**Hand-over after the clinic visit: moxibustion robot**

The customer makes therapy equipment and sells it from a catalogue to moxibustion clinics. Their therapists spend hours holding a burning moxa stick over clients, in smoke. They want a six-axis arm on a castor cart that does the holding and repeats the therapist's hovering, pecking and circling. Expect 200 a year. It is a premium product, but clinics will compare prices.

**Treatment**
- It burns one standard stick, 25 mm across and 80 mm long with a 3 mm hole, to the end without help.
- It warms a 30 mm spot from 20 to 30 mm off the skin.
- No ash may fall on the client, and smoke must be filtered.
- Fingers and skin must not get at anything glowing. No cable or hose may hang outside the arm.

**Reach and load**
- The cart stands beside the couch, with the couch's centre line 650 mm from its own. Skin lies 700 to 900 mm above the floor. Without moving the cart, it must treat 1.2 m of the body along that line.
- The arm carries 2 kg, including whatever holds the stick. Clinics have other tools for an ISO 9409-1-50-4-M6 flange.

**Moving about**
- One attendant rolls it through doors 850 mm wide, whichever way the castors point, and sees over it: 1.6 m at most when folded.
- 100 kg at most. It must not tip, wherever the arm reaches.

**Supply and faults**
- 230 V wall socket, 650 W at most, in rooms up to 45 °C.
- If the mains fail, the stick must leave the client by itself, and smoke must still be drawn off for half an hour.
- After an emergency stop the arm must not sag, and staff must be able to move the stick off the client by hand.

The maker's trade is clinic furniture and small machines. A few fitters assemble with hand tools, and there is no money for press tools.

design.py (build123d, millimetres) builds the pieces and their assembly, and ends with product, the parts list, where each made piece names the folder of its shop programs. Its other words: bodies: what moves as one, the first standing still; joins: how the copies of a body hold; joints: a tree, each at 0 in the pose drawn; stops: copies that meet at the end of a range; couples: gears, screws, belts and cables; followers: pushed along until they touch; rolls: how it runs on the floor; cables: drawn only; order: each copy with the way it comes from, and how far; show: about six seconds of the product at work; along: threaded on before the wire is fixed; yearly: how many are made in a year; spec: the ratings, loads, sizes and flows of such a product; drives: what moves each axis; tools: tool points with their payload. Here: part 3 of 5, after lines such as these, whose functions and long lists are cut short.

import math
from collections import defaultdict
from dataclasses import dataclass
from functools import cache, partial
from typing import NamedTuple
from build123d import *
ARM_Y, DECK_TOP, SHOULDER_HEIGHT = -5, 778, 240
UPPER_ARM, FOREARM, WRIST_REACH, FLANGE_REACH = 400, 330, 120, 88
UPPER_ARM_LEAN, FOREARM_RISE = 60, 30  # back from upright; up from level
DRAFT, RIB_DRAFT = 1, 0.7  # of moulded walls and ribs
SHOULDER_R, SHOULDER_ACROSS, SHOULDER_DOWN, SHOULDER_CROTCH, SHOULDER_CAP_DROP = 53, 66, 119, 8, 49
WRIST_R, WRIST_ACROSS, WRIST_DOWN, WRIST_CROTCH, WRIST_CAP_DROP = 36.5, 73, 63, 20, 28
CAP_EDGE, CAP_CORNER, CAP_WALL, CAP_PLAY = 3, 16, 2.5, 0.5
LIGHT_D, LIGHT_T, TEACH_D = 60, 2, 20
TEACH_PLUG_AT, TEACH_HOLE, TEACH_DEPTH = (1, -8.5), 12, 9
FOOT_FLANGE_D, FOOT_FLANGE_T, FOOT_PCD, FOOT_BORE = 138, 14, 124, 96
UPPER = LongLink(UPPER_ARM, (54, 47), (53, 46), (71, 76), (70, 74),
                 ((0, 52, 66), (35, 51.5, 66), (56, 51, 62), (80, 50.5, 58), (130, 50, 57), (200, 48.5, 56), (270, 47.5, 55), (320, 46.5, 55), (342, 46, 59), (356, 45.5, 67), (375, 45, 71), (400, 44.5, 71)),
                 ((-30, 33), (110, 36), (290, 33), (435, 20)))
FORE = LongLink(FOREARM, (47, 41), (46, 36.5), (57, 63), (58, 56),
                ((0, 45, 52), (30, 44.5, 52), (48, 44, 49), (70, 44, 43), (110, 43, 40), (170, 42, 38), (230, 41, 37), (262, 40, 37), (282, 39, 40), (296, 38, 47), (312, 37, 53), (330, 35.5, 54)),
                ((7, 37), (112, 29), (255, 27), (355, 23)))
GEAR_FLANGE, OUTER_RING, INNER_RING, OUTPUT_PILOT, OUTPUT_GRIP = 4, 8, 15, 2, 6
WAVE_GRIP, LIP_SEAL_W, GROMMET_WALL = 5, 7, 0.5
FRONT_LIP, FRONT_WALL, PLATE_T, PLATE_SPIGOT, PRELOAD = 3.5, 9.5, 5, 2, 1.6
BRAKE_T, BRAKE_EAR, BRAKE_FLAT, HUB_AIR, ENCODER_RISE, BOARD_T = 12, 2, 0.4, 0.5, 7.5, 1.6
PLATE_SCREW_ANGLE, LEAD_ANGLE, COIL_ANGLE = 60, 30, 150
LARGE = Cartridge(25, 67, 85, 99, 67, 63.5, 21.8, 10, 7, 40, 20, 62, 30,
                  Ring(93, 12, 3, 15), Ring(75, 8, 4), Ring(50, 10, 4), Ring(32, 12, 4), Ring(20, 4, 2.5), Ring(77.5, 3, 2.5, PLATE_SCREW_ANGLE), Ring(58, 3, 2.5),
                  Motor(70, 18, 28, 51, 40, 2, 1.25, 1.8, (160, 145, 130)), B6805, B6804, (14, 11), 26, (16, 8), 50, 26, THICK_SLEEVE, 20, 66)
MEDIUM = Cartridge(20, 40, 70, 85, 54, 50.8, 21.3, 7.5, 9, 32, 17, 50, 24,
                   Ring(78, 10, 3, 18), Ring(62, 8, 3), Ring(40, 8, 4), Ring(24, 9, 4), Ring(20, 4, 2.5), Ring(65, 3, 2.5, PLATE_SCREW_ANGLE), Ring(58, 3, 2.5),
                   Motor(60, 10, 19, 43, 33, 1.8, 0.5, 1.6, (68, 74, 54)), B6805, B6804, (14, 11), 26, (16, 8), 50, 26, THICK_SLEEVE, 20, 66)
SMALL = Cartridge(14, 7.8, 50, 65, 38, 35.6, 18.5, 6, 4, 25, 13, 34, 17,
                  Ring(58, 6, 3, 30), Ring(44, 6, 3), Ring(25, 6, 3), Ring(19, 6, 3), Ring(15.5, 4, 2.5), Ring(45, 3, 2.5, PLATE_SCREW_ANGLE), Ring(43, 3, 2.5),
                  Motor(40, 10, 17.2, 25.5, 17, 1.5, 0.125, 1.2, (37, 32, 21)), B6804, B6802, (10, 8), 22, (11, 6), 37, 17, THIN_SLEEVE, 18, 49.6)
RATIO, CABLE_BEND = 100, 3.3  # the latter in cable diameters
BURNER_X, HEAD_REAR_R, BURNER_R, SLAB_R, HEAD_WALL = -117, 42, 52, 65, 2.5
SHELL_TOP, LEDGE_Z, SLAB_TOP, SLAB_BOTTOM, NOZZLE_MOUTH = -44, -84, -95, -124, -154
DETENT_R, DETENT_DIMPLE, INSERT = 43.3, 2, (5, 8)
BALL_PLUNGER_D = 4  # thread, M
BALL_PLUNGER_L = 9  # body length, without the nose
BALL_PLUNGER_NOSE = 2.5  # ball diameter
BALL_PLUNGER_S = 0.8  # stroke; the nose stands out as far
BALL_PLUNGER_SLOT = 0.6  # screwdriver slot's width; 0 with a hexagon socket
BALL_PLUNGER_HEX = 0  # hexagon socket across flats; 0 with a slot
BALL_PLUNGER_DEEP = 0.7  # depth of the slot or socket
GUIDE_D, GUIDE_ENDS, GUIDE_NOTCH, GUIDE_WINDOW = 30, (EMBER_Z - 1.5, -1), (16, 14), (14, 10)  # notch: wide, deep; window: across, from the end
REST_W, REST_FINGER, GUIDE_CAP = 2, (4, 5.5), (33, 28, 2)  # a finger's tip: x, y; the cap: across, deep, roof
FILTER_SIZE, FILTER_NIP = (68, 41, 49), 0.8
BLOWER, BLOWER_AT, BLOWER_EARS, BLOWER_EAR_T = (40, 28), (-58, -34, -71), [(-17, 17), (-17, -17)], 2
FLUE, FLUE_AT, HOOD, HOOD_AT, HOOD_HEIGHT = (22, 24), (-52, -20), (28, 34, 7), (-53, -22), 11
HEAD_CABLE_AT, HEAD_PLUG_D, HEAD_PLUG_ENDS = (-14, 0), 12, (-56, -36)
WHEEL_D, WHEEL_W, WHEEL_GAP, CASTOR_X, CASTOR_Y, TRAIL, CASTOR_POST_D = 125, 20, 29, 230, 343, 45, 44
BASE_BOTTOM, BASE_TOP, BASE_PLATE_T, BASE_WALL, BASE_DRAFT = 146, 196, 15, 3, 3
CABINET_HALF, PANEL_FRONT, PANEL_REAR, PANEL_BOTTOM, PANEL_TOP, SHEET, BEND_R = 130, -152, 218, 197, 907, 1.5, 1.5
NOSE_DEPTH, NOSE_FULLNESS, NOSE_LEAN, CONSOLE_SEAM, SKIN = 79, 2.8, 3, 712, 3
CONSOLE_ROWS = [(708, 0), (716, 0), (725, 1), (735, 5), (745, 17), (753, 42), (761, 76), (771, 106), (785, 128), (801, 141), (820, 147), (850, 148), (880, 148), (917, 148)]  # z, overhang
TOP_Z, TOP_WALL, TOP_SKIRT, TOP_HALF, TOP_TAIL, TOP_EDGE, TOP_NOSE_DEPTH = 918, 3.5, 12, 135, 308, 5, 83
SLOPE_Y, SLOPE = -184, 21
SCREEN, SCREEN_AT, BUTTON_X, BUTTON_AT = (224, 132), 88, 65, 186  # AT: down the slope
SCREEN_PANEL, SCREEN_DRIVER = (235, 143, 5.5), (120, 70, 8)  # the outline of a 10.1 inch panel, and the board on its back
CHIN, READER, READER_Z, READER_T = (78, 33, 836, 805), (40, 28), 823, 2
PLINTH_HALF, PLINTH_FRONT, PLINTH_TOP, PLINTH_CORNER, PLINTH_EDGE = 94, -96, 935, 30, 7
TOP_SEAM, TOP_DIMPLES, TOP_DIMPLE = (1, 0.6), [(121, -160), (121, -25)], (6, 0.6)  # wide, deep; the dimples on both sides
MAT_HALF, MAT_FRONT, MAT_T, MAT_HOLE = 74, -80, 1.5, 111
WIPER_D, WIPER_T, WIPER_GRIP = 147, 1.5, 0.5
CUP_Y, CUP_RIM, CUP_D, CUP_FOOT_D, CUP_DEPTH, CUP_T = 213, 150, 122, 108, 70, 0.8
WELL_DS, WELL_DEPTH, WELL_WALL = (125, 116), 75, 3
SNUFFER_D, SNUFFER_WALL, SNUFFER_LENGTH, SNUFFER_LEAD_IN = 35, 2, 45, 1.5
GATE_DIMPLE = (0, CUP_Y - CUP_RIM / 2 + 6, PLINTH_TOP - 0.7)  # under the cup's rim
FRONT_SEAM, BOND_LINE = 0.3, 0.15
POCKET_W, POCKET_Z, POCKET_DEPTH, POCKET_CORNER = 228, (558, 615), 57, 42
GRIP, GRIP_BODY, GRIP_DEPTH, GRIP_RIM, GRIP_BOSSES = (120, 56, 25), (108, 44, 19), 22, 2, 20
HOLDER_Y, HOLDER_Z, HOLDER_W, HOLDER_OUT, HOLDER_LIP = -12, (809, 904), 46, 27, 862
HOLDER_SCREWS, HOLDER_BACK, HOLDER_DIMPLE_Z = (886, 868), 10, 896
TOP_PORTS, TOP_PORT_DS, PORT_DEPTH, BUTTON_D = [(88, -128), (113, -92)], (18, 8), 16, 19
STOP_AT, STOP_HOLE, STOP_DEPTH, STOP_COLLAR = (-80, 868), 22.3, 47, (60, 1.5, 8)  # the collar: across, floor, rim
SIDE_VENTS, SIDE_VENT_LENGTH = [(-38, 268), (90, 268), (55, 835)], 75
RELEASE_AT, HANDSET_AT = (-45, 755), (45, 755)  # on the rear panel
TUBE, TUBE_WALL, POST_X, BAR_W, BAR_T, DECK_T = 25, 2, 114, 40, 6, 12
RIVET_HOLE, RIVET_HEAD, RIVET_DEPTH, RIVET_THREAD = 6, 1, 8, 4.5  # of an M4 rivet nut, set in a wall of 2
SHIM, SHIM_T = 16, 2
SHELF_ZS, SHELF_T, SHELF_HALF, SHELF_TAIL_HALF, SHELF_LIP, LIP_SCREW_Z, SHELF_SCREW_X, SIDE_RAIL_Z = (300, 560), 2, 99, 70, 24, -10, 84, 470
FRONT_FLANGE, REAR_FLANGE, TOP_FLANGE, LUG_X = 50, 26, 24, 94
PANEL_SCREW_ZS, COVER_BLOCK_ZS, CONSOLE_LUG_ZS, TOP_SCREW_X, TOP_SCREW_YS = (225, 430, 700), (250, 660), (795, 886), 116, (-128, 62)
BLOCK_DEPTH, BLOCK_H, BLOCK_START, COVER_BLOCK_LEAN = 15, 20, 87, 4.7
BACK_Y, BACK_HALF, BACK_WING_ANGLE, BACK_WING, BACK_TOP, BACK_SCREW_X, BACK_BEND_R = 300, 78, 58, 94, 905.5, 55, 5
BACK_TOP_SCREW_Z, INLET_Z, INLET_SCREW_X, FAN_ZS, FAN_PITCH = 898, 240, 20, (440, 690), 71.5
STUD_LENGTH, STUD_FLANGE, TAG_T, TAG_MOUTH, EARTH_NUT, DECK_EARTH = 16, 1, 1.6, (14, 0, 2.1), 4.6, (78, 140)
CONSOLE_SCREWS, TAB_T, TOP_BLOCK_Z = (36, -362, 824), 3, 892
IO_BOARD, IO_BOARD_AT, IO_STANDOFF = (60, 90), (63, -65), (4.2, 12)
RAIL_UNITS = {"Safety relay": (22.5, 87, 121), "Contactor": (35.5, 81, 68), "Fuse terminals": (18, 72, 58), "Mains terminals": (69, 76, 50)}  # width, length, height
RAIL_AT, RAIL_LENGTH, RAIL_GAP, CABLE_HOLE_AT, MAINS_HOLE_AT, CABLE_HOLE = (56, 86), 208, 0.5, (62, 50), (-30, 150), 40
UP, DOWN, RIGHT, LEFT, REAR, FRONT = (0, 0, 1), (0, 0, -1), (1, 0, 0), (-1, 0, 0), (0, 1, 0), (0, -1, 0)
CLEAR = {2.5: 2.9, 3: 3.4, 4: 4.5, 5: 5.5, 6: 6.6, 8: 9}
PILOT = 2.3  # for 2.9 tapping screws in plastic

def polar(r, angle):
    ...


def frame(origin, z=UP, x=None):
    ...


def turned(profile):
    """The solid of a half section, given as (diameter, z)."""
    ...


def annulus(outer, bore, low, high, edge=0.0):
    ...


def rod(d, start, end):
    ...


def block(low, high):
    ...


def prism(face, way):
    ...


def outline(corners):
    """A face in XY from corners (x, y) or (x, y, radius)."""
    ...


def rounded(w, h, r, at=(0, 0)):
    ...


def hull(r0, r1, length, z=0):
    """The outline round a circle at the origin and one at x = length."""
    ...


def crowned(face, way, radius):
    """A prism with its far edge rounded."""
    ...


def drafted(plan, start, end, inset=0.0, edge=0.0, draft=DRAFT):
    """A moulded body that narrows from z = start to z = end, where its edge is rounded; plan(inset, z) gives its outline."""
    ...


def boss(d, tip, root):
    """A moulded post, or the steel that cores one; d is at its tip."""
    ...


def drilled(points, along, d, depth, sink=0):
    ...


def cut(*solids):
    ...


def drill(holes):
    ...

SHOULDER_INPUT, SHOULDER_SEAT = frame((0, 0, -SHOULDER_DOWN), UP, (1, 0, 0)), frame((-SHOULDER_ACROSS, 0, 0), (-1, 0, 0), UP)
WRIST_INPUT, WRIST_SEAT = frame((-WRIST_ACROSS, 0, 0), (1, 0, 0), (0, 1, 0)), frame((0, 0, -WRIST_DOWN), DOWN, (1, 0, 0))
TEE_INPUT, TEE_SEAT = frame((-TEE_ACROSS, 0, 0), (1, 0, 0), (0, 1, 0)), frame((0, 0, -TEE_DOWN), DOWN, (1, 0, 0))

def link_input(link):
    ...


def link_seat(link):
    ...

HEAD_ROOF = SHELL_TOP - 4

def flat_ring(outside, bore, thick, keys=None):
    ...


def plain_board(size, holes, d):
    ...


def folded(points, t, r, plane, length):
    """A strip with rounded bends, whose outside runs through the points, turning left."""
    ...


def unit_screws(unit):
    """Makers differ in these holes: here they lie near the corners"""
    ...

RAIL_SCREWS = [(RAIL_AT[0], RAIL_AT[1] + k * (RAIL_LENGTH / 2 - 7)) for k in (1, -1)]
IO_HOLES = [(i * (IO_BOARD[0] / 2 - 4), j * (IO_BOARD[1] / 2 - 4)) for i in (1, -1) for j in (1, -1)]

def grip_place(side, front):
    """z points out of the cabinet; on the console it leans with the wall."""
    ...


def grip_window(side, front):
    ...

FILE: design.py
def side_panel(side):
    """Its flanges straddle two posts, and one at the top takes the top cover."""
    x, relief = CABINET_HALF, SHEET + BEND_R
    across = lambda d, y, z: rod(d, (side * (x - 3), y, z), (side * (x + 1), y, z))
    flange = lambda d, at, y, z: rod(d, (side * at, y - 3, z), (side * at, y + 3, z))
    with BuildPart() as panel:
        add(folded([(x - FRONT_FLANGE, PANEL_FRONT), (x, PANEL_FRONT), (x, PANEL_REAR), (x - REAR_FLANGE, PANEL_REAR)], SHEET, BEND_R, Plane.XY.offset(PANEL_BOTTOM), PANEL_TOP - PANEL_BOTTOM - relief - 1))
        add(folded([(x, PANEL_TOP - 2 * relief), (x, PANEL_TOP), (x - TOP_FLANGE, PANEL_TOP)], SHEET, BEND_R, Plane.XZ.offset(-PANEL_REAR + 2 * relief), PANEL_REAR - PANEL_FRONT - 4 * relief))
        if side < 0:
            mirror(about=Plane.YZ, mode=Mode.REPLACE)
        cut(grip_window(side, False))
        cut(*[flange(5.5, POST_X, y, z) for y in (PANEL_FRONT, PANEL_REAR) for z in PANEL_SCREW_ZS], *[flange(4, LUG_X, PANEL_FRONT, z) for z in COVER_BLOCK_ZS + CONSOLE_LUG_ZS])
        cut(*[rod(4, (side * TOP_SCREW_X, y, PANEL_TOP - 3), (side * TOP_SCREW_X, y, PANEL_TOP + 1)) for y in TOP_SCREW_YS])
        if side > 0:
            cut(*[across(CLEAR[3], HOLDER_Y, z) for z in HOLDER_SCREWS], rod(TOP_PORT_DS[1] + 3, (*TOP_PORTS[1], PANEL_TOP - 3), (*TOP_PORTS[1], PANEL_TOP + 1)))
        else:
            cut(across(STOP_HOLE, *STOP_AT))
            cut(*[prism(Plane.YZ.offset(-x - 1) * rounded(4, SIDE_VENT_LENGTH, 1.9, (y + 10 * k, z)), (4, 0, 0)) for y, z in SIDE_VENTS for k in range(-2, 3)])
    return panel.part


@cache
def make_right_panel():
    return side_panel(1)


@cache
def make_left_panel():
    return side_panel(-1)


@cache
def make_panel_shim():
    """Fills what the welded frame leaves behind a rear flange; it is picked from 1, 2 and 3 mm"""
    with BuildPart() as shim:
        with BuildSketch():
            RectangleRounded(SHIM, SHIM, 2)
            SlotCenterPoint((SHIM / 2, 0), (0, 0), CLEAR[4], mode=Mode.SUBTRACT)
        extrude(amount=SHIM_T)
    return shim.part


BACK_SCREWS = [(BACK_SCREW_X * i, z + LIP_SCREW_Z) for z in SHELF_ZS for i in (1, -1)]
FAN_SCREWS = [(i * FAN_PITCH / 2, j * FAN_PITCH / 2) for i in (1, -1) for j in (1, -1)]


@cache
def make_rear_panel():
    """Service panel with the fans and the mains inlet"""
    dx, dy = polar(BACK_WING, -BACK_WING_ANGLE)
    with BuildPart() as panel:
        add(folded([(BACK_HALF + dx, BACK_Y + dy), (BACK_HALF, BACK_Y), (-BACK_HALF, BACK_Y), (-BACK_HALF - dx, BACK_Y + dy)], SHEET, BACK_BEND_R, Plane.XY.offset(PANEL_BOTTOM), BACK_TOP - PANEL_BOTTOM))
        with BuildSketch(Plane.XZ.offset(-BACK_Y)):
            with Locations(*BACK_SCREWS):
                Circle(5.5 / 2)
            with Locations(*[(x, z + y) for z in FAN_ZS for x, y in FAN_SCREWS]):
                Circle(CLEAR[4] / 2)
            with Locations(*[(x, BACK_TOP_SCREW_Z) for x in (-BACK_SCREW_X, BACK_SCREW_X)], (-INLET_SCREW_X, INLET_Z), (INLET_SCREW_X, INLET_Z)):
                Circle(CLEAR[3] / 2)
            with Locations(RELEASE_AT, HANDSET_AT):
                Circle(BUTTON_D / 2 + 0.1)
            with Locations((0, INLET_Z)):
                RectangleRounded(27.5, 47.5, 2)  # cut-out of an IEC 60320 C14 inlet with switch and fuse
            for z in FAN_ZS:
                for k in range(-4, 5):
                    with Locations((0, z + 8 * k)):
                        SlotOverall(2 * math.sqrt(38 ** 2 - (8 * k) ** 2) - 2, 5)
            with Locations((0, 810)), GridLocations(0, 10, 1, 7):
                SlotOverall(110, 4)
        extrude(amount=SHEET, mode=Mode.SUBTRACT)
    return panel.part


# ---------------------------------------------------------------- Front cover, pocket and console
def nose(half, start, depth, z, lean=0.0):
    """The cabinet's rounded front, from its right side to its left."""
    turns, slope = [math.pi * k / 16 for k in (0, 0.4, 1.2, 2.5, 4, 6, 8, 10, 12, 13.5, 14.8, 15.6, 16)], math.tan(math.radians(lean))
    rises = [depth * round(math.sin(t), 9) ** (2 / NOSE_FULLNESS) for t in turns]
    points = [Vector((half - slope * r) * math.copysign(round(abs(math.cos(t)), 9) ** (2 / NOSE_FULLNESS), math.cos(t)), start - r, z) for t, r in zip(turns, rises)]
    steps = [0, 10, 22, 39, 58, 88, 148, 208, 238, 257, 274, 286, 296]  # about the run along the curve
    return Edge.make_spline(points, [(-slope, -1, 0), (-slope, 1, 0)], parameters=[float(s) for s in steps], scale=False)


def front_plan(wall, z):
    curve = nose(CABINET_HALF - wall, PANEL_FRONT, NOSE_DEPTH - wall, z, NOSE_LEAN)
    return Face(Wire([curve, Edge.make_line(curve @ 1, curve @ 0)]))


@cache
def make_front_cover():
    height = (0, 0, CONSOLE_SEAM - PANEL_BOTTOM)
    with BuildPart() as cover:
        add(prism(front_plan(0, PANEL_BOTTOM), height))
        cut(prism(front_plan(SKIN, PANEL_BOTTOM), height))
        cut(block((-CABINET_HALF - 1, PANEL_FRONT - FRONT_SEAM, 0), (CABINET_HALF + 1, 0, PANEL_TOP)))
    return cover.part

def block_holes():
    return drilled([(LUG_X, 0, BLOCK_H / 2)], (0, -1, 0), PILOT, 10)


@cache
def make_screw_block(lean):
    """Bonded to the wall of the front cover or console, which leans in so far, to take a screw from inside"""
    x = CABINET_HALF - SKIN
    with BuildPart() as lug:
        add(prism(outline([(BLOCK_START, 0), (BLOCK_START, -BLOCK_DEPTH), (x - BLOCK_DEPTH * math.tan(math.radians(lean)), -BLOCK_DEPTH), (x, 0)]), (0, 0, BLOCK_H)))
        drill(block_holes())
    return lug.part


POCKET_FRONT = PANEL_FRONT - NOSE_DEPTH - POCKET_DEPTH


def pocket_body(wall=0.0):
    """It narrows toward its front, for draft."""
    back, half, (low, high), slope = PANEL_FRONT - 10, POCKET_W / 2 - wall, POCKET_Z, math.tan(math.radians(DRAFT))
    less, front, r = (back - POCKET_FRONT) * slope, POCKET_FRONT + wall, POCKET_CORNER - wall
    plan = prism(Pos(0, 0, low - 5) * outline([(half, back), (-half, back), (less - half, front, r), (half - less, front, r)]), (0, 0, high - low + 10))
    side = outline([(back, low + wall - less), (back, high + less), (POCKET_FRONT - 1, high), (POCKET_FRONT - 1, low + wall)])
    return plan & prism(Plane.YZ.offset(-POCKET_W) * side, (2 * POCKET_W, 0, 0))


def behind_pocket(wall=0.0):
    return prism(front_plan(wall, POCKET_Z[0] - 50), (0, 0, 160))


@cache
def make_pocket():
    with BuildPart() as pocket:
        add(pocket_body())
        cut(pocket_body(SKIN))
        cut(behind_pocket(-BOND_LINE))
    return pocket.part


SLOPE_FACE = frame((0, SLOPE_Y, TOP_Z), (0, *polar(1, 90 + SLOPE)), (1, 0, 0))  # z out of the sloping face, y up it
CONSOLE_NOSE = PANEL_FRONT - CONSOLE_ROWS[-1][1]  # where its rounded front begins


def under_top(drop, fall=0.0):
    """All that lies lower than the top's face by drop; its level part may fall toward the knee by some degrees."""
    knee, run = SLOPE_Y + drop * math.tan(math.radians(SLOPE / 2)), 300
    side = [(400, TOP_Z - drop + (400 - knee) * math.tan(math.radians(fall))), (knee, TOP_Z - drop, 50 - drop), (knee - run, TOP_Z - drop - run * math.tan(math.radians(SLOPE))), (knee - run, 600), (400, 600)]
    return prism(Plane.YZ.offset(-200) * outline(side), (400, 0, 0))


def console_section(wall, overhang, z):
    half, back, slope = CABINET_HALF - wall, PANEL_FRONT + 10 + wall, math.tan(math.radians(DRAFT))
    curve = nose(half - overhang * slope, PANEL_FRONT - overhang, NOSE_DEPTH - wall, z, NOSE_LEAN + (DRAFT - NOSE_LEAN) * overhang / CONSOLE_ROWS[-1][1])
    corners = [curve @ 1, *[Vector(i * (half + (back - PANEL_FRONT) * slope), back, z) for i in (-1, 1)], curve @ 0]
    return Wire([curve, *[Edge.make_line(a, b) for a, b in zip(corners, corners[1:])]])


def console_body(wall=0.0):
    """It swells from the front cover's section to the console's."""
    return Solid.make_loft([console_section(wall, overhang, z + 0.8 * wall) for z, overhang in CONSOLE_ROWS])


def console_room():
    """Between the front cover and the top; its floor rises toward the front, for draft."""
    floor = frame((0, PANEL_FRONT, CONSOLE_SEAM + 0.3), (0, *polar(1, 90 - RIB_DRAFT)), (1, 0, 0))
    return under_top(TOP_WALL + 0.7, DRAFT) & (floor * block((-190, -280, 0), (190, 40, 300)))


def grip_recess(side, length):
    """The console's wall is sunk to the panels' thickness under the grip's rim."""
    return grip_place(side, True) * prism(rounded(GRIP[0] + 0.8, GRIP[1] + 0.8, GRIP[2] + 0.4), (0, 0, length))


@cache
def make_console_shell():
    x, y, z = CONSOLE_SCREWS
    with BuildPart() as shell:
        add(console_body())
        cut(console_body(SKIN).cut(*[boss(6, (i * x, y, z), (i * x, y - 20, z)) for i in (1, -1)]))
        add(console_room(), mode=Mode.INTERSECT)
        cut(block((-140, PANEL_FRONT, 700), (140, 0, 1000)))
        cut(*[grip_window(i, True) for i in (1, -1)], *[grip_recess(i, 5) for i in (1, -1)])
        cut(*[rod(PILOT, (i * x, y, z), (i * x, y - 12, z)) for i in (1, -1)], rod(12, (0, -400, READER_Z), (0, -360, READER_Z)))
    return shell.part


READER_PLACE = frame((0, CONSOLE_NOSE - TOP_NOSE_DEPTH - (TOP_Z - READER_Z) * math.tan(math.radians(DRAFT)), READER_Z), (0, *polar(1, 180 - DRAFT)), (1, 0, 0))


@cache
def make_reader_bezel():
    with BuildPart() as bezel:
        with BuildSketch():
            RectangleRounded(*READER, 2)
            RectangleRounded(READER[0] - 6, READER[1] - 6, 1, mode=Mode.SUBTRACT)
        extrude(amount=READER_T)
    return bezel.part


# ---------------------------------------------------------------- Top cover and fittings
def top_plan(inset, z):
    half, tail, shoulder = TOP_HALF - inset, BACK_HALF + 8 - inset / 2, PANEL_REAR + 6 - inset / 3
    rear = outline([(half, CONSOLE_NOSE), (half, shoulder, 30 - inset), (tail, TOP_TAIL - inset, 40 - inset), (-tail, TOP_TAIL - inset, 40 - inset), (-half, shoulder, 30 - inset), (-half, CONSOLE_NOSE)])
    return Face(Wire([nose(half, CONSOLE_NOSE, TOP_NOSE_DEPTH - inset, z), *[Pos(0, 0, z) * e for e in rear.edges().sort_by(Axis.Y)[1:]]]))


def plinth_plan(inset, z):
    half, front = PLINTH_HALF - inset, PLINTH_FRONT + inset
    return Pos(0, 0, z) * outline([(half, front, PLINTH_CORNER - inset), (half, CUP_Y + half, half - 0.5), (-half, CUP_Y + half, half - 0.5), (-half, front, PLINTH_CORNER - inset)])


def top_body(wall=0.0):
    """Deck and sloping console in one, with the plinth round the arm."""
    low, high = CHIN[3] - 20, TOP_Z + 2
    deck = drafted(top_plan, low, high, wall - (TOP_Z - low) * math.tan(math.radians(DRAFT))) & under_top(wall)
    rim = [e for f in deck.faces() if f.normal_at().Z > 0.5 for e in f.edges()]
    deck = deck.solid().fillet(TOP_EDGE - wall, [e for e in rim if rim.count(e) == 1])
    return deck.fuse(drafted(plinth_plan, TOP_Z - TOP_SKIRT, PLINTH_TOP - wall, wall, PLINTH_EDGE - wall, 2 * DRAFT))


def under_skirt():
    """What lies below the top cover's edge, which dips to a chin at the front."""
    wide, narrow, high, low = CHIN
    chin = prism(Plane.XZ.offset(340) * outline([(wide + 10, high + 7), (-wide - 10, high + 7), (-narrow, low, 8), (narrow, low, 8)]), (0, -150, 0))
    return under_top(TOP_SKIRT).cut(chin)


def mat_plan(play):
    """The blue mat round the arm; the cup's rim bounds it behind."""
    half, front = MAT_HALF + play, MAT_FRONT - play
    return outline([(half, front, 10), (half, CUP_Y - 30), (-half, CUP_Y - 30), (-half, front, 10)]) - Face(Wire.make_circle(CUP_RIM / 2 + 3 - play, Plane((0, CUP_Y, 0))))


def screen_window(play):
    """Takes the screen's raised glass from below. Its walls are upright, as the mould draws."""
    (x, y, z), slope = (SLOPE_FACE * Pos(0, -SCREEN_AT, -TOP_WALL / 2)).position, math.radians(SLOPE)
    return prism(Pos(x, y, z - 50) * rounded(SCREEN[0] + play, SCREEN[1] * math.cos(slope) + TOP_WALL * math.sin(slope) + play, 1), (0, 0, 100)).cut(under_top(TOP_WALL + 1))


def top_tab(x, y, low, high, thick):
    """y is its rear face at the screw."""
    return drafted(lambda inset, z: Pos(x, y - thick / 2, z) * rounded(14 - 2 * inset, thick + 0.4 - 2 * inset, 0.5), high, low, draft=RIB_DRAFT)


def top_holes():
    x, y, z = CONSOLE_SCREWS
    return ([hole.moved(SLOPE_FACE) for hole in drilled([(i * BUTTON_X, -BUTTON_AT, 0) for i in (1, -1)], DOWN, BUTTON_D + 0.25, TOP_WALL + 1)]
            + [hole.moved(READER_PLACE) for hole in drilled([(0, 0, 0)], DOWN, 12, TOP_WALL + 1)]
            + drilled([(i * x, y + TAB_T + 0.3, z) for i in (1, -1)], (0, -1, 0), 4, TAB_T + 1))


WIPER_Z = PLINTH_TOP - MAT_T - WIPER_T


def cup_well(wall=0.0):
    """Closed under the ash cup, so that nothing falls or runs into the cabinet"""
    (mouth, foot), floor = WELL_DS, PLINTH_TOP - WELL_DEPTH - wall
    well = Pos(0, CUP_Y) * turned([(0, floor), (foot + 2 * wall, floor), (mouth + 2 * wall, PLINTH_TOP - wall / 2), (0, PLINTH_TOP - wall / 2)])
    return well.fillet(5 + wall, well.edges().sort_by(Axis.Z)[:1])


@cache
def make_top_cover(with_holes=True):
    roof, (x, y, z), screws = TOP_Z - TOP_WALL, CONSOLE_SCREWS, [(i * TOP_SCREW_X, y) for i in (1, -1) for y in TOP_SCREW_YS]
    tabs = [top_tab(i * x, y + TAB_T + 0.1, z - 6, z + 32, TAB_T) for i in (1, -1)]
    with BuildPart() as cover:
        add(top_body())
        cut(block((-150, ARM_Y - TOP_SEAM[0] / 2, PANEL_TOP - 10), (150, ARM_Y + TOP_SEAM[0] / 2, PLINTH_TOP + 1)).cut(top_body(TOP_SEAM[1])))
        cut(*[boss(TOP_DIMPLE[0], (i * a, b, TOP_Z - TOP_DIMPLE[1]), (i * a, b, TOP_Z + 1)) for a, b in TOP_DIMPLES for i in (1, -1)])
        cut(under_skirt())
        cut(top_body(TOP_WALL))
        add([tab & top_body(1) for tab in tabs] + [boss(6.5, (*p, PANEL_TOP), (*p, roof + 1)) for p in screws])
        add([cup_well(WELL_WALL), boss(WIPER_D + 9, (0, ARM_Y, WIPER_Z - 2.5), (0, ARM_Y, PLINTH_TOP - 2))])
        cut(prism(Pos(0, 0, PLINTH_TOP - MAT_T) * mat_plan(0.4), (0, 0, 5)), cup_well())
        cut(*[boss(d, (0, ARM_Y, z), (0, ARM_Y, PLINTH_TOP)) for d, z in ((FOOT_FLANGE_D + 2, roof), (WIPER_D + 0.5, WIPER_Z))])
        cut(*[rod(PILOT, (*p, PANEL_TOP), (*p, roof + 1)) for p in screws], *[boss(d + 0.2, (*p, roof), (*p, TOP_Z)) for p, d in zip(TOP_PORTS, TOP_PORT_DS)])
        cut(boss(8, GATE_DIMPLE, (*GATE_DIMPLE[:2], PLINTH_TOP + 1)), screen_window(0.8))
        if with_holes:
            drill(top_holes())
    return cover.part


TOP_BLOCK_LENGTH = TOP_Z - TOP_WALL - TOP_BLOCK_Z


def top_block_holes():
    return drilled([(0, BACK_TOP_SCREW_Z - TOP_BLOCK_Z, BLOCK_H / 2)], RIGHT, PILOT, 10)


@cache
def make_top_block():
    """Bonded under the top cover, to take a screw of the rear panel"""
    with BuildPart() as lug:
        Box(BLOCK_DEPTH, TOP_BLOCK_LENGTH, BLOCK_H, align=Align.MIN)
        drill(top_block_holes())
    return lug.part


@cache
def make_deck_mat():
    """One half, so that it can be laid round the arm."""
    with BuildPart() as mat:
        add(prism(mat_plan(0), (0, 0, MAT_T)))
        cut(rod(MAT_HOLE, (0, ARM_Y, -1), (0, ARM_Y, 5)), block((-100, -100, -1), (0.1, 300, 5)))
    return mat.part


@cache
def make_arm_wiper():
    """Under the mat, it seals the top cover to the turning shoulder. It is cut open to go round, and bedded in sealant"""
    return flat_ring(WIPER_D, 2 * (SHOULDER_R - WIPER_GRIP), WIPER_T)


def cup_mandrel():
    """The cup's inside, bottom at z = 0: (radius, z, radius of the corner)."""
    return [(0, 0), (CUP_FOOT_D / 2, 0, 10), (CUP_D / 2 - CUP_T, CUP_DEPTH, 3), (CUP_RIM / 2, CUP_DEPTH)]


@cache
def make_ash_cup():
    centre, foot, lip, rim = cup_mandrel()
    outside = [(rim[0], rim[1] - CUP_T), (lip[0] + 0.92 * CUP_T, lip[1] - CUP_T, lip[2] - CUP_T), (foot[0] + 0.92 * CUP_T, -CUP_T, foot[2] + CUP_T), (0, -CUP_T)]
    with BuildPart() as cup:
        add(Solid.revolve(Plane.XZ * outline([centre, foot, lip, rim, *outside]), 360, Axis.Z))
    return cup.part


@cache
def make_snuffer():
    """Stands in the ash cup. The magazine is stood in it, any way round: it covers notches and windows, and the stick goes out for want of air"""
    bore = SNUFFER_D - 2 * SNUFFER_WALL
    with BuildPart() as snuffer:
        add(turned([(bore, 0), (SNUFFER_D, 0), (SNUFFER_D, SNUFFER_LENGTH), (bore + 2 * SNUFFER_LEAD_IN, SNUFFER_LENGTH), (bore, SNUFFER_LENGTH - SNUFFER_LEAD_IN)]))
    return snuffer.part


def grip_body(wall=0.0):
    w, h, r = GRIP_BODY
    return drafted(lambda inset, z: Pos(0, 0, z) * rounded(w - 2 * inset, h - 2 * inset, r - inset), GRIP_RIM, wall - GRIP_DEPTH, wall, 7 - wall, 2 * DRAFT)


GRIP_BACK = -GRIP_DEPTH - 8


@cache
def make_grip():
    with BuildPart() as grip:
        add(crowned(rounded(*GRIP), (0, 0, GRIP_RIM), 1.2))
        add(grip_body())
        cut(grip_body(CAP_WALL))
        add([boss(5.6, (k * GRIP_BOSSES, 0, GRIP_BACK), (k * GRIP_BOSSES, 0, 1 - GRIP_DEPTH)) for k in (1, -1)])
        cut(*[rod(PILOT, (k * GRIP_BOSSES, 0, GRIP_BACK), (k * GRIP_BOSSES, 0, 0.6 - GRIP_DEPTH)) for k in (1, -1)])
    return grip.part


@cache
def make_grip_clamp():
    """A bridge behind the panel, which two screws draw toward the grip"""
    y, back, half = GRIP_BODY[1] / 2 + 4, GRIP_BACK - SHEET, GRIP_BOSSES + 7
    with BuildPart() as clamp:
        add(folded([(-y, -SHEET), (-y, back), (y, back), (y, -SHEET)], SHEET, BEND_R, Plane.YZ.offset(-half), 2 * half))
        cut(*[rod(CLEAR[3], (k * GRIP_BOSSES, 0, GRIP_BACK), (k * GRIP_BOSSES, 0, back)) for k in (1, -1)])
    return clamp.part


@cache
def make_handset_holder():
    """A back plate and a cup with a hole for the cord. z points out of the cabinet, y up."""
    low, high = HOLDER_Z
    plan = lambda inset: rounded(HOLDER_W - 2 * inset, high - low - 2 * inset, HOLDER_W / 2 - inset - 1, (0, (low + high) / 2))
    with BuildPart() as holder:
        add(crowned(plan(0), (0, 0, HOLDER_OUT), 14))
        cut(crowned(Pos(0, 0, HOLDER_BACK) * plan(2.5), (0, 0, HOLDER_OUT - HOLDER_BACK - 2.5), 11.5))
        cut(prism(Plane.YZ.offset(-HOLDER_W) * outline([(high + 5, HOLDER_BACK), (HOLDER_LIP + 6, HOLDER_BACK, 12), (HOLDER_LIP - 2, HOLDER_OUT + 5), (high + 5, HOLDER_OUT + 5)]), (2 * HOLDER_W, 0, 0)))
        cut(rod(9, (0, low - 2, HOLDER_BACK + 6), (0, low + 15, HOLDER_BACK + 6)))
        cut(*[rod(PILOT, (0, z, 0), (0, z, HOLDER_BACK - 1.3)) for z in HOLDER_SCREWS], rod(5, (0, HOLDER_DIMPLE_Z, HOLDER_BACK - 2), (0, HOLDER_DIMPLE_Z, HOLDER_OUT)))
    return holder.part


@cache
def make_io_board():
    return plain_board(IO_BOARD, IO_HOLES, 3.2)


# ---------------------------------------------------------------- Standard parts and bought units
SCREW_NAMES = {"ISO4762": "Cap screw", "ISO7380": "Button screw", "ISO10642": "Countersunk screw", "ISO7045": "Pan screw", "TAPPING": "Tapping screw"}
CAP_HEADS = {2.5: (4.5, 2), 3: (5.5, 2.5), 4: (7, 3), 6: (10, 5), 8: (13, 6)}  # head, key


def hexagon(across_flats, low, high):
    return prism(Face(Wire.make_polygon([(*polar(across_flats / math.sqrt(3), 60 * k), low) for k in range(6)])), (0, 0, high - low))


@cache
def make_screw(standard, d, length):
    point = [(0, -length), (0.2 * d, -length), (d, 0.8 * d - length)] if standard == "TAPPING" else [(0, -length), (0.78 * d, -length), (d, 0.11 * d - length)]
    if standard == "ISO4762":
        head, key = CAP_HEADS[d]
        top, crown = d, [(d, 0), (head, 0), (head, 0.9 * d), (head - 0.2 * d, d)]
    elif standard == "ISO10642":
        top, key, crown = 0, 0.62 * d, [(d, -0.62 * d), (2.24 * d, 0)]
    elif standard == "ISO7380":
        top, key, crown = 0.55 * d, 0.64 * d, [(d, 0), (1.9 * d, 0), (1.9 * d, 0.08 * d), (1.6 * d, 0.3 * d), (0.8 * d, 0.55 * d)]
    else:
        head = 2 * d if standard == "ISO7045" else 1.9 * d
        top, key, crown = 0.83 * d, 0.6 * d, [(d, 0), (head, 0), (head, 0.4 * d), (1.2 * d, 0.83 * d)]
    with BuildPart() as screw:
        add(turned([*point, *crown, (0, top)]))
        cut(hexagon(key, top - 0.45 * d, top + 1))
    return screw.part


@cache
def make_nut(d, across_flats, height):
    with BuildPart() as nut:
        add(hexagon(across_flats, 0, height))
        cut(rod(d, (0, 0, 0), (0, 0, height)))
    return nut.part


@cache
def make_lock_nut(d, across_flats):
    """With a nylon insert."""
    with BuildPart() as nut:
        add([make_nut(d, across_flats, 0.8 * d), annulus(across_flats - 0.4, d, 0.8 * d, d + 1)])
    return nut.part


@cache
def make_rivet_nut():
    """As set: the neck is folded to a collar behind the wall. The head's top is z = 0."""
    face, back, end, body = -RIVET_HEAD, -RIVET_HEAD - TUBE_WALL, -RIVET_HEAD - RIVET_DEPTH, RIVET_HOLE - 0.02
    with BuildPart() as nut:
        add(turned([(4.7, 0), (9, 0), (9, face), (body, face), (body, back), (8.1, back), (8.1, back - 1.2), (body, back - 1.2), (body, end), (4, end), (4, end + RIVET_THREAD), (4.7, end + RIVET_THREAD)]))
    return nut.part


@cache
def make_earth_stud():
    with BuildPart() as stud:
        add(turned([(0, 0), (5.5, 0), (5.5, STUD_FLANGE), (4, STUD_FLANGE), (4, STUD_LENGTH - 0.4), (3.2, STUD_LENGTH), (0, STUD_LENGTH)]))
    return stud.part


@cache
def make_earth_tag():
    x, _, z = TAG_MOUTH
    with BuildPart() as tag:
        add([prism(hull(4, 2, x - 6), (0, 0, TAG_T)), rod(2 * z - 0.1, (x - 7, 0, z), TAG_MOUTH)])
        cut(rod(4.3, (0, 0, 0), (0, 0, TAG_T)))
    return tag.part


@cache
def make_earth_nut():
    """The teeth under its flange are left off"""
    with BuildPart() as nut:
        add([make_nut(4, 7, EARTH_NUT), turned([(4, 0), (10, 0), (10, 0.8), (6.8, 1.5), (4, 1.5)])])
    return nut.part


@cache
def make_insert():
    with BuildPart() as insert:
        add(annulus(INSERT[0], BALL_PLUNGER_D, -INSERT[1], 0))
    return insert.part


@cache
def make_clinch_standoff():
    with BuildPart() as standoff:
        add(annulus(IO_STANDOFF[0], 3, 0, IO_STANDOFF[1]))
    return standoff.part


@cache
def make_pin(d, length):
    """Dowel pins, magnets, and round units that only stand in a seat."""
    with BuildPart() as pin:
        add(turned([(0, 0), (d - 0.6, 0), (d, 0.3), (d, length - 0.3), (d - 0.6, length), (0, length)]))
    return pin.part


@cache
def make_standoff(m, across_flats, length, stud):
    with BuildPart() as standoff:
        add([hexagon(across_flats, 0, length), rod(m, (0, 0, 0), (0, 0, -stud))])
        cut(rod(m, (0, 0, length), (0, 0, length - min(2.5 * m, length - 2))))
    return standoff.part


@cache
def make_band(bore, thick, width):
    with BuildPart() as band:
        add(annulus(bore + 2 * thick, bore, 0, width, 0.2))
    return band.part


@cache
def make_grommet(hole, bore, panel, lip):
    """The panel's upper face is z = 0."""
    with BuildPart() as grommet:
        with Locations((0, 0, lip / 2), (0, 0, -panel - lip / 2)):
            Cylinder(hole - bore / 2, lip)
        fillet(grommet.edges(), 0.4 * lip)
        add(rod(hole, (0, 0, 0), (0, 0, -panel)))
        cut(rod(bore, (0, 0, lip), (0, 0, -panel - lip)))
        fillet(grommet.edges().filter_by(GeomType.CIRCLE).filter_by(lambda e: abs(e.radius - bore / 2) < 0.01), 0.2 * lip)
    return grommet.part


def make_board_grommet(c):
    return make_grommet(c.tube[1], c.tube[1] - 2 * GROMMET_WALL, BOARD_T, 0.6)


@cache
def make_light_ring():
    with BuildPart() as ring:
        add(annulus(LIGHT_D, LIGHT_D - 12, 0, LIGHT_T + 0.6, 0.4))
    return ring.part


@cache
def make_teach_button():
    """Two wings snap under the cap's roof; it is prised off to reach the cap's screws."""
    pilot, r, under = TEACH_HOLE - 0.6, TEACH_HOLE / 2, -CAP_WALL - 0.1
    wing = prism(Plane.XZ.offset(-1.5) * outline([(r - 2, -TEACH_DEPTH), (r - 1.1, -TEACH_DEPTH), (r + 0.5, under), (r - 0.3, under)]), (0, -3, 0))
    with BuildPart() as button:
        add(turned([(0, -TEACH_DEPTH), (pilot - 3, -TEACH_DEPTH), (pilot - 3, -2), (pilot, -2), (pilot, 0), (LIGHT_D - 12, 0), (LIGHT_D - 12, LIGHT_T), (TEACH_D, LIGHT_T),
                    (TEACH_D - 1, LIGHT_T + 0.8), (0, LIGHT_T + 0.8)]))
        add([wing, Rot(0, 0, 180) * wing])
    return button.part


@cache
def make_socket(d, depth, collar, height):
    """A round panel part with a collar and a sunk face."""
    with BuildPart() as socket:
        add(turned([(0, -depth), (d - 0.6, -depth), (d, 0.3 - depth), (d, 0), (collar, 0), (collar, height - 0.3), (collar - 0.6, height), (d - 2, height), (d - 2, height / 2), (0, height / 2)]))
    return socket.part


@cache
def make_console_button(stick):
    knob = [(12, 3), (8, 5), (8, 9), (19, 10), (20, 13), (17, 15), (0, 14)] if stick else [(17, 3), (16.5, 4), (0, 4.3)]
    with BuildPart() as button:
        add(turned([(0, -24), (15, -24), (15, -14), (BUTTON_D, -14), (BUTTON_D, 0), (28, 0), (28, 1.5), (25, 3), *knob]))
    return button.part


@cache
def make_screen():
    """z = 0 is the panel's face, whose rim is taped under the top cover."""
    with BuildPart() as screen:
        add(prism(rounded(*SCREEN, 1), (0, 0, TOP_WALL)))
        add(prism(rounded(*SCREEN_PANEL[:2], 1), (0, 0, -SCREEN_PANEL[2])))
        add(prism(Pos(0, 0, -SCREEN_PANEL[2]) * rounded(*SCREEN_DRIVER[:2], 3), (0, 0, -SCREEN_DRIVER[2])))
    return screen.part


@cache
def make_reader():
    with BuildPart() as reader:
        add(prism(rounded(READER[0] - 6.2, READER[1] - 6.2, 1), (0, 0, READER_T - 0.2)))
        cut(rod(9, (6, 0, 0.6), (6, 0, READER_T)))
    return reader.part


@cache
def make_stop_body():
    with BuildPart() as body:
        add(turned([(0, -14), (22, -14), (22, 0), (29.5, 0), (29.5, 11), (14.2, 11), (14.2, -2), (0, -2)]))
    return body.part


@cache
def make_stop_collar():
    d, floor, rim = STOP_COLLAR
    with BuildPart() as collar:
        add(turned([(STOP_HOLE, 0), (d, 0), (d - 2, rim), (d - 8, rim), (d - 12, floor), (STOP_HOLE, floor)]))
        fillet(collar.edges().group_by(Axis.Z)[-1], 1)
    return collar.part


@cache
def make_stop_contacts():
    """Two blocks, which clip on behind the nut."""
    with BuildPart() as contacts:
        add(block((-19, -10, -14), (19, 10, -STOP_DEPTH)))
        cut(block((-20, -0.3, -22), (20, 0.3, -STOP_DEPTH)))
    return contacts.part


@cache
def make_stop_head():
    with BuildPart() as head:
        add(turned([(0, 3), (14, 3), (14, 20), (38, 20), (40, 22), (40, 32), (34, 36.5), (20, 38.5), (0, 39)]))
    return head.part


@cache
def make_inlet():
    with BuildPart() as inlet:
        add(prism(outline([(15.5, -25.7, 2), (27, 0, 6), (15.5, 25.7, 2), (-15.5, 25.7, 2), (-27, 0, 6), (-15.5, -25.7, 2)]), (0, 0, 3)))
        add(prism(rounded(27.1, 47.1, 2.3), (0, 0, -24)))
        cut(prism(Pos(0, -13.5, 3) * outline([(-12.3, -8.3), (12.3, -8.3), (12.3, 3.3), (7.3, 8.3), (-7.3, 8.3), (-12.3, 3.3)]), (0, 0, -16.5)))
        add([block((x - 1, y - 2, -30), (x + 1, y + 2, 1.5)) for x, y in ((-7, -15.5), (7, -15.5), (0, -11.5))])
        add([block((-12, -3.5, 3), (12, 4, 3.6)), prism(Plane.XZ.offset(-20) * outline([(-9, 2), (9, 2), (9, 7), (0, 4.5), (-9, 4.5)]), (0, -12, 0))])  # fuse drawer, rocker
        drill(drilled([(i * INLET_SCREW_X, 0, 3) for i in (1, -1)], DOWN, CLEAR[3], 4, sink=6.72))
    return inlet.part


@cache
def make_fan(size, thick, pitch, hole):
    with BuildPart() as fan:
        add(prism(rounded(size, size, size / 12), (0, 0, thick)))
        cut(rod(size - 2, (0, 0, 0), (0, 0, thick)), *[rod(hole, (i * pitch / 2, j * pitch / 2, 0), (i * pitch / 2, j * pitch / 2, thick)) for i in (1, -1) for j in (1, -1)])
        add(rod(0.42 * size, (0, 0, 0), (0, 0, thick - 1)))
        add([Rot(0, 0, 45 + 90 * k) * block((0, -0.02 * size, 0), (size / 2 - 0.5, 0.02 * size, 0.1 * thick)) for k in range(4)])
        add([Rot(0, 0, 360 * k / 7) * Pos(0, 0, 0.55 * thick) * Rot(50, 0, 0) * block((0.15 * size, -0.36 * thick, -0.3), (0.44 * size, 0.36 * thick, 0.3)) for k in range(7)])
    return fan.part


@cache
def make_blower():
    """The inlet is in its +z face, the outlet toward -y; its wheel is left out"""
    r, thick, mouth = BLOWER[0] / 2, BLOWER[1], FLUE_AT[0] - BLOWER_AT[0]
    with BuildPart() as blower:
        add([rod(2 * r, (0, 0, 0), (0, 0, thick)), block((2 * mouth - r, -r, 0), (r, 0, thick))])
        add([frame((0, 0, 0), UP, (x, y, 0)) * prism(hull(6, 3, math.hypot(x, y)), (0, 0, BLOWER_EAR_T)) for x, y in BLOWER_EARS])
        cut(rod(2 * r - 3, (0, 0, 2), (0, 0, thick - 2)), block((mouth - FLUE[0] / 2, -r, 2), (mouth + FLUE[0] / 2, 0, thick - 2)), rod(1.3 * r, (0, 0, 2), (0, 0, thick)))
        add(rod(0.8 * r, (0, 0, 0), (0, 0, 0.6 * thick)))
        cut(*[rod(2.4, (*p, 0), (*p, thick)) for p in BLOWER_EARS])
    return blower.part


def make_ball_plunger_body():
    r = BALL_PLUNGER_NOSE / 2
    lip = 0.12 * r
    mouth = math.sqrt(r * r - max(0, r - BALL_PLUNGER_S - lip) ** 2) + 0.02
    with BuildPart() as body:
        with Locations((0, 0, -BALL_PLUNGER_L / 2)):
            Cylinder(BALL_PLUNGER_D / 2, BALL_PLUNGER_L)
        chamfer(body.edges().filter_by(GeomType.CIRCLE), 0.08 * BALL_PLUNGER_D)
        with Locations((0, 0, -lip / 2)):
            Cylinder(mouth, lip, mode=Mode.SUBTRACT)  # rolled in, keeps the ball
        with Locations((0, 0, -lip - 0.3 * BALL_PLUNGER_L)):
            Cylinder(r + 0.05, 0.6 * BALL_PLUNGER_L, mode=Mode.SUBTRACT)  # room for the spring
        if BALL_PLUNGER_SLOT:
            with Locations((0, 0, BALL_PLUNGER_DEEP / 2 - BALL_PLUNGER_L)):
                Box(2 * BALL_PLUNGER_D, BALL_PLUNGER_SLOT, BALL_PLUNGER_DEEP, mode=Mode.SUBTRACT)
        else:
            with BuildSketch(Plane.XY.offset(-BALL_PLUNGER_L)):
                RegularPolygon(BALL_PLUNGER_HEX / 2, 6, major_radius=False)
            extrude(amount=BALL_PLUNGER_DEEP, mode=Mode.SUBTRACT)
    return body.part


def make_ball_plunger_ball():
    with BuildPart() as ball:
        with Locations((0, 0, BALL_PLUNGER_S - BALL_PLUNGER_NOSE / 2)):
            Sphere(BALL_PLUNGER_NOSE / 2)
    return ball.part


@cache
def make_head_plug():
    """The socket snaps into the shell's roof; the arm's plug stands in it."""
    (low, high), d, r, under = HEAD_PLUG_ENDS, HEAD_PLUG_D, HEAD_PLUG_D / 2, HEAD_ROOF - 0.1
    wing = prism(Plane.XZ.offset(-1.5) * outline([(r - 2, low), (r - 1.1, low), (r + 0.6, under), (r - 0.3, under)]), (0, -3, 0))
    with BuildPart() as plug:
        add(turned([(0, low), (d - 3, low), (d - 3, HEAD_ROOF + 1), (d - 0.2, HEAD_ROOF + 1), (d - 0.2, SHELL_TOP), (d + 3, SHELL_TOP), (d + 3, SHELL_TOP + 1.5), (d - 1, SHELL_TOP + 1.5), (d - 1, high), (0, high)]))
        add([wing, Rot(0, 0, 180) * wing])
    return plug.part


@cache
def make_panel_part(face):
    """Threaded, for a 19 mm hole; its face stands out of the collar or is sunk in it."""
    with BuildPart() as part:
        add(turned([(0, -20), (15, -20), (15, -14), (BUTTON_D, -14), (BUTTON_D, 0), (23, 0), (23, 1), (21, 2), (15, 2), (15, face), (0, face)]))
    return part.part


@cache
def make_unit(unit):
    """A cased unit, with four M4 holes below and a row of terminals or sockets at its rear."""
    (x, y), (w, length, h) = unit
    with BuildPart() as case:
        add(prism(rounded(w, length, 2), (0, 0, h)))
        cut(block((-w / 2 + 8, length / 2 - 12, h / 2), (w / 2 - 8, length / 2, h)))
        add([block((-w / 2 + 8 + k * (w - 16) / 7 - 0.6, length / 2 - 12, h / 2), (-w / 2 + 8 + k * (w - 16) / 7 + 0.6, length / 2, h / 2 + 5)) for k in range(1, 7)])
        cut(*[block((-w / 2 + 10, k * 8 - 1.5, h - 1.5), (w / 2 - 10, k * 8 + 1.5, h)) for k in range(-4, 3)])
        cut(*[rod(4, (a - x, b - y, 0), (a - x, b - y, 7)) for a, b in unit_screws(unit)])
    return case.part


@cache
def make_rail():
    """Top-hat rail TS 35 x 7.5 to EN 60715."""
    half = [(13.5, 0), (13.5, 6.5), (17.5, 6.5), (17.5, 7.5), (12.5, 7.5), (12.5, 1)]
    with BuildPart() as rail:
        add(prism(Plane.XZ.offset(-RAIL_LENGTH / 2) * outline(half + [(-x, z) for x, z in half[::-1]]), (0, -RAIL_LENGTH, 0)))
        cut(*[rod(CLEAR[4], (0, y - RAIL_AT[1], 0), (0, y - RAIL_AT[1], 1)) for _, y in RAIL_SCREWS])
    return rail.part


@cache
def make_rail_unit(name):
    """Its foot hooks under the rail's edges; the terminals stand on its shoulders."""
    width, length, height = RAIL_UNITS[name]
    half = [(17.5, 7.5), (17.5, 6.5), (16.5, 6.5), (16.5, 4), (length / 2, 4), (length / 2, 0.65 * height), (23, 0.65 * height), (23, height)]
    with BuildPart() as unit:
        add(prism(Plane.XZ.offset(-width / 2) * outline(half + [(-x, z) for x, z in half[::-1]]), (0, -width, 0)))
    return unit.part


AXLE = (0, -TRAIL, WHEEL_D / 2)
PEDAL_PIVOT = (0, -TRAIL - 42, WHEEL_D / 2 - 6)


def on_axle(solid):
    return frame(AXLE, (1, 0, 0)) * solid


@cache
def make_castor_stem():
    with BuildPart() as stem:
        add([rod(12, (0, 0, BASE_BOTTOM), (0, 0, BASE_BOTTOM + 25)), hexagon(30, BASE_BOTTOM - 4, BASE_BOTTOM), rod(16, (0, 0, 105), (0, 0, BASE_BOTTOM - 4))])
    return stem.part


@cache
def make_castor_body():
    half = WHEEL_GAP / 2
    with BuildPart() as body:
        add(crowned(Face(Wire.make_circle(CASTOR_POST_D / 2, Plane.XY.offset(BASE_BOTTOM - 4))), (0, 0, 40 - BASE_BOTTOM), 6))
        cut(*[on_axle(rod(WHEEL_D + 3, (0, 0, k * (half - 0.5)), (0, 0, k * 50))) for k in (1, -1)])
        add(on_axle(annulus(WHEEL_D - 22, 12.1, 1 - half, half - 1, 3)))
        cut(rod(16.1, (0, 0, 104), (0, 0, BASE_BOTTOM)), Pos(*PEDAL_PIVOT) * block((-9.1, -20, -14), (9.1, 9, 10)), Pos(*PEDAL_PIVOT) * rod(5.1, (-13, 0, 0), (13, 0, 0)))
    return body.part


@cache
def make_castor_wheels():
    inner, outer, rim = WHEEL_GAP / 2, WHEEL_GAP / 2 + WHEEL_W, WHEEL_D - 15
    half = [(12, inner - 1), (30, inner - 1), (30, inner + 8), (rim, inner + 8), (rim, outer - 1), (rim - 3, outer), (60, outer + 1), (0, outer + 1.5)]
    with BuildPart() as wheels:
        add(on_axle(turned(half + [(d, -z) for d, z in half[::-1]])))
    return wheels.part


@cache
def make_castor_tyre():
    with BuildPart() as tyre:
        add(Solid.revolve(Plane.XZ * outline([(WHEEL_D / 2 - 7.5, 0), (WHEEL_D / 2, 0, 4), (WHEEL_D / 2, WHEEL_W - 1, 5), (WHEEL_D / 2 - 7.5, WHEEL_W - 1)]), 360, Axis.Z))
    return tyre.part

@cache
def make_castor_pedal():
    with BuildPart() as pedal:
        add(prism(Plane.YZ.offset(-9) * outline([(6, -6, 4), (6, 6, 4), (-30, 3), (-30, -5)]), (18, 0, 0)))
        add(crowned(Pos(0, 0, -6) * outline([(9, -18), (-9, -18), (-22, -34, 5), (-18, -52, 9), (18, -52, 9), (22, -34, 5)]), (0, 0, 11), 3))
        add(rod(5, (-12.5, 0, 0), (12.5, 0, 0)))
    return pedal.part


@cache
def make_guide_cap():
    """Shuts the magazine, so that no flue gas rises to the lid, and is its cool grip. It is pulled off to load a stick."""
    (d, deep, roof), bore = GUIDE_CAP, GUIDE_D - 0.6
    with BuildPart() as cap:
        add(turned([(0, 0), (bore, 0), (bore, -deep), (d, -deep), (d, roof), (0, roof)]))
        fillet(cap.edges().sort_by(Axis.Z)[-1], roof)
    return cap.part


@cache
def make_smoke_filter():
    with BuildPart() as cartridge:
        add(annulus(*FILTER_SIZE[:2], 0, FILTER_SIZE[2], 0.5))
    return cartridge.part


# ---------------------------------------------------------------- Where each copy stands, what holds it, and when it goes in
places, bodies, joins, screw_kinds = defaultdict(list), defaultdict(list, cart=[]), [], {}
joints, stops, couples, drives, cables = [], [], [], [], []


def put(piece, place, body="cart"):
    places[piece].append(place)
    bodies[body].append(f"{piece}-{len(places[piece])}")
    return bodies[body][-1]


def spot(place, point=(0, 0, 0)):
    return [round(v, 3) for v in (place * Pos(*point)).position]


def way(place, direction=UP):
    return [round(v, 6) for v in (place * Pos(*direction)).position - place.position]


def step(copies, coming=None, travel=60):
    copies = [copies] if isinstance(copies, str) else list(copies)
    return {"put": copies, "from": list(coming), "travel": travel} if coming else {"put": copies}


def group(name, steps, coming=None, travel=60):
    return [{"group": name, "steps": steps}, step("@" + name, coming, travel)]


def screwed(standard, d, length, place, points, head=UP, body="cart", clear=3, lock=""):
    """The step in which screws go in at these points of a place, their heads toward `head`."""
    size = f"{d:g}x{length:g}" if standard == "TAPPING" else f"M{d:g}x{length:g}"
    name = f"{SCREW_NAMES[standard]} {size}" + f", {lock}" * bool(lock)
    screw_kinds[name] = f"{standard} {size}"
    return step([put(name, place * frame(p, head), body) for p in points], way(place, head), length + clear)


locked = partial(screwed, lock="thread lock")


def join(a, b, how):
    joins.append([a, b, how])


def cable(d, colour, *legs):
    """A run from corner to corner, each rounded. A leg is a body, a place, and corners in that place."""
    corners = [(body, Vector(spot(place, p))) for body, place, *points in legs for p in points]
    ways = [(b - a).normalized() for (_, a), (_, b) in zip(corners, corners[1:])]
    through = [(*corners[0], ways[0])]
    for (body, p), u, v in zip(corners[1:], ways, ways[1:]):
        reach = CABLE_BEND * d * math.tan(math.radians(u.get_angle(v)) / 2)
        through += [(body, p - u * reach, u), (body, p + v * reach, v)] if reach > 0.2 else [(body, p, v)]
    through.append((*corners[-1], ways[-1]))
    cables.append({"d": d, "finish": colour + " rubber", "through": [[body, [round(x, 2) for x in p], [round(x, 4) for x in to]] for body, p, to in through]})


def board_place(c, seat):
    return seat * frame((0, 0, c.board_z), DOWN, RIGHT)


def cartridge(joint, c, seat, output, fixed, moving, limits, speed):
    """One joint: `seat` is its place in the fixed link, `output` the same place as the moving link is clocked. Gives the steps that build it and screw it in."""
    n, rotor, back, front = c.size, joint + " rotor", way(seat, DOWN), way(seat)
    outer, inner = put(f"Output bearing {n} outer ring", seat, fixed), put(f"Output bearing {n} inner ring", output, moving)
    flex, flange, tube = put(f"Flexspline {n}", output, moving), put(f"Tube flange {n}", output, moving), put(f"Cable tube {n}", output, moving)
    gear, spline, wave = put(f"Gear housing {n}", seat, fixed), put(f"Circular spline {n}", seat, fixed), put(f"Wave generator {n}", seat, rotor)
    housing, plate = put(f"Motor housing {n}", seat, fixed), put(f"Rear plate {n}", seat, fixed)
    stack, windings = put(f"Motor {n} stator", seat, fixed), put(f"Motor {n} windings", seat, fixed)
    shaft, magnets = put(f"Rotor shaft {n}", seat, rotor), put(f"Motor {n} rotor", seat, rotor)
    fore, aft = ([put(f"Ball bearing {b[0]} outer ring", seat * Pos(0, 0, z), fixed), put(f"Ball bearing {b[0]} inner ring", seat * Pos(0, 0, z), rotor)] for b, z in ((c.front, c.front_z), (c.rear, c.rear_z)))
    kind = "Wrist" if c is SMALL else "Arm"
    washer = put(f"{kind} preload washer", seat * Pos(0, 0, c.rear_z - PRELOAD), fixed)
    brake = [put(f"{kind} brake body", seat * Pos(0, 0, c.brake_z), fixed), put(f"{kind} brake hub", seat * Pos(0, 0, c.brake_z), rotor)]
    fast, slow = put(f"{kind} motor encoder ring", seat * Pos(0, 0, c.encoder_z), rotor), put(f"{kind} output encoder ring", output * Pos(0, 0, c.tube_z), moving)
    posts = [put(f"{kind} board standoff", seat * frame(p, DOWN, (-p[1], p[0], 0)), fixed) for p in c.posts.points(c.brake_z - BRAKE_EAR)]
    board, grommet = put(f"{kind} drive board", board_place(c, seat), fixed), put(f"{kind} board grommet", seat * Pos(0, 0, c.board_z), fixed)
    lip, bush = put(f"{kind} grease seal", seat * Pos(0, 0, c.seal_z), rotor), put(f"{kind} tube bush", seat * Pos(0, 0, c.encoder_z - 2), rotor)
    dowel = put("Dowel 3x10", output * Pos(*c.dowel, c.output_face - 4), moving)
    seal, sleeve = put(f"Seam seal {n}", seat, fixed), put("Thin sleeve" if c is SMALL else "Thick sleeve", seat * Pos(*polar(c.lead_r, LEAD_ANGLE), c.brake_z), fixed)
    # "glue" on these round seats is a retaining compound
    for a, b, how in ((tube, flange, "glue"), (stack, housing, "glue"), (magnets, shaft, "glue"), (fore[1], shaft, "press"), (aft[1], shaft, "press"), (brake[1], shaft, "glue"),
                      (fast, shaft, "glue"), (slow, tube, "glue"), (dowel, inner, "press"), (fore[0], housing, "glue"), (aft[0], plate, "glue"), (sleeve, plate, "glue"),
                      (lip, wave, "press"), (bush, shaft, "press")):
        join(a, b, how)
    motor = [step(housing), step(fore, back), step([stack, windings], back),
             *group(joint + " rotor shaft", [step(shaft), step(magnets, back), step(bush, back, 15)], back, 90), step(wave, front, 20),
             locked("ISO4762", c.wave.m, WAVE_GRIP + 5, seat, c.wave.points(c.wave_clamp), UP, rotor), step(lip, front, 15),
             step(aft, back, 35), step(washer, back, 35), step(plate, back, 35), locked("ISO4762", c.plate.m, 10, seat, c.plate.points(c.brake_z), DOWN, fixed),
             step(sleeve, back, 10), step(brake, back, 25), step(posts, back, 25), step(fast, back, 30)]
    steps = [step([outer, inner]), step(dowel, front, 12), step(flex, back, 30), step(flange, back, 45),
             locked("ISO4762", c.flex.m, 10, output, c.flex.points(c.flex_clamp), DOWN, moving),
             step(gear, back, 40), step(spline, back, 30), step(tube, back, 50), *group(joint + " motor", motor, back, 100),
             locked("ISO4762", c.stack.m, c.stack_screw, seat, c.stack.points(c.ring_top), UP, fixed),
             step(slow, back, 20), step(board, back, 20), locked("ISO7045", c.posts.m, 6, seat, c.posts.points(c.board_z - BOARD_T), DOWN, fixed), step(grommet, back, 10)]
    joints.append({"name": joint, "type": "hinge", "on": fixed, "moves": moving, "at": spot(seat), "axis": limits[0], "range": limits[1]})
    joints.append({"name": rotor, "type": "hinge", "on": fixed, "moves": rotor, "at": spot(seat), "axis": limits[0]})
    couples.append({"follows": rotor, "drive": joint, "ratio": -RATIO, "between": [wave, flex], "unit": True})
    rated = min(c.rated, 0.7 * RATIO * c.motor.torque)
    drives.append({"joint": joint, "by": [stack, magnets], "rated": rated, "peak": round(2.3 * rated), "speed": speed, "brake": True})
    return seal, [*group(joint + " cartridge", steps, front, 130), locked("ISO4762", c.mount.m, 10, seat, c.mount.points(GEAR_FLANGE), UP, fixed, 30), step(seal, front, 30)]


def output_screws(c, output, body):
    return locked("ISO4762", c.output.m, 12, output, c.output.points(c.output_clamp), UP, body, 30)


# The links
SHOULDER_AT = Pos(0, ARM_Y, DECK_TOP + SHOULDER_HEIGHT)
J1_AT = SHOULDER_AT * SHOULDER_INPUT
UPPER_AT = frame(spot(SHOULDER_AT, (-SHOULDER_ACROSS - UPPER.heights[0], 0, 0)), RIGHT, (0, *polar(1, 90 - UPPER_ARM_LEAN)))
FORE_AT = frame(spot(UPPER_AT, (UPPER_ARM, 0, UPPER.heights[1] + FORE.heights[0])), LEFT, (0, *polar(1, 180 - FOREARM_RISE)))
WRIST_AT = frame(spot(FORE_AT, (FOREARM, 0, FORE.heights[1] + WRIST_ACROSS)), REAR, LEFT)
TEE_AT = frame(spot(WRIST_AT, (0, 0, -WRIST_REACH)), UP, FRONT)
TOOL_AT = frame(spot(TEE_AT * TEE_SEAT), DOWN, LEFT)
HEAD_AT = Pos(*spot(TEE_AT, (0, 0, -FLANGE_REACH)))
BURNER_AT = HEAD_AT * Pos(BURNER_X, 0)
ELBOW_BEND = 90 + UPPER_ARM_LEAN - FOREARM_RISE
# Joint: cartridge, seat, output, fixed body, moving body, (axis, range from the pose as drawn), speed.
# Within these ranges the controller keeps the arm clear of the cart and of itself.
AXES = {"J1": (LARGE, J1_AT, J1_AT, "cart", "shoulder", (UP, [-175, 175]), 90),
        "J2": (LARGE, SHOULDER_AT * SHOULDER_SEAT, UPPER_AT * link_input(UPPER), "shoulder", "upper arm", (RIGHT, [UPPER_ARM_LEAN - 120, UPPER_ARM_LEAN + 120]), 90),
        "J3": (MEDIUM, UPPER_AT * link_seat(UPPER), FORE_AT * link_input(FORE), "upper arm", "forearm", (RIGHT, [-ELBOW_BEND - 150, 150 - ELBOW_BEND]), 90),
        "J4": (SMALL, FORE_AT * link_seat(FORE), WRIST_AT * WRIST_INPUT, "forearm", "wrist 1", (RIGHT, [-FOREARM_RISE - 175, 175 - FOREARM_RISE]), 120),
        "J5": (SMALL, WRIST_AT * WRIST_SEAT, TEE_AT * TEE_INPUT, "wrist 1", "wrist 2", (FRONT, [-175, 175]), 120),
        "J6": (SMALL, TEE_AT * TEE_SEAT, TOOL_AT, "wrist 2", "head", (UP, [-175, 175]), 120)}


def fit_joint(joint, link):
    seal, steps = cartridge(joint, *AXES[joint])
    join(seal, link, "glue")
    return steps
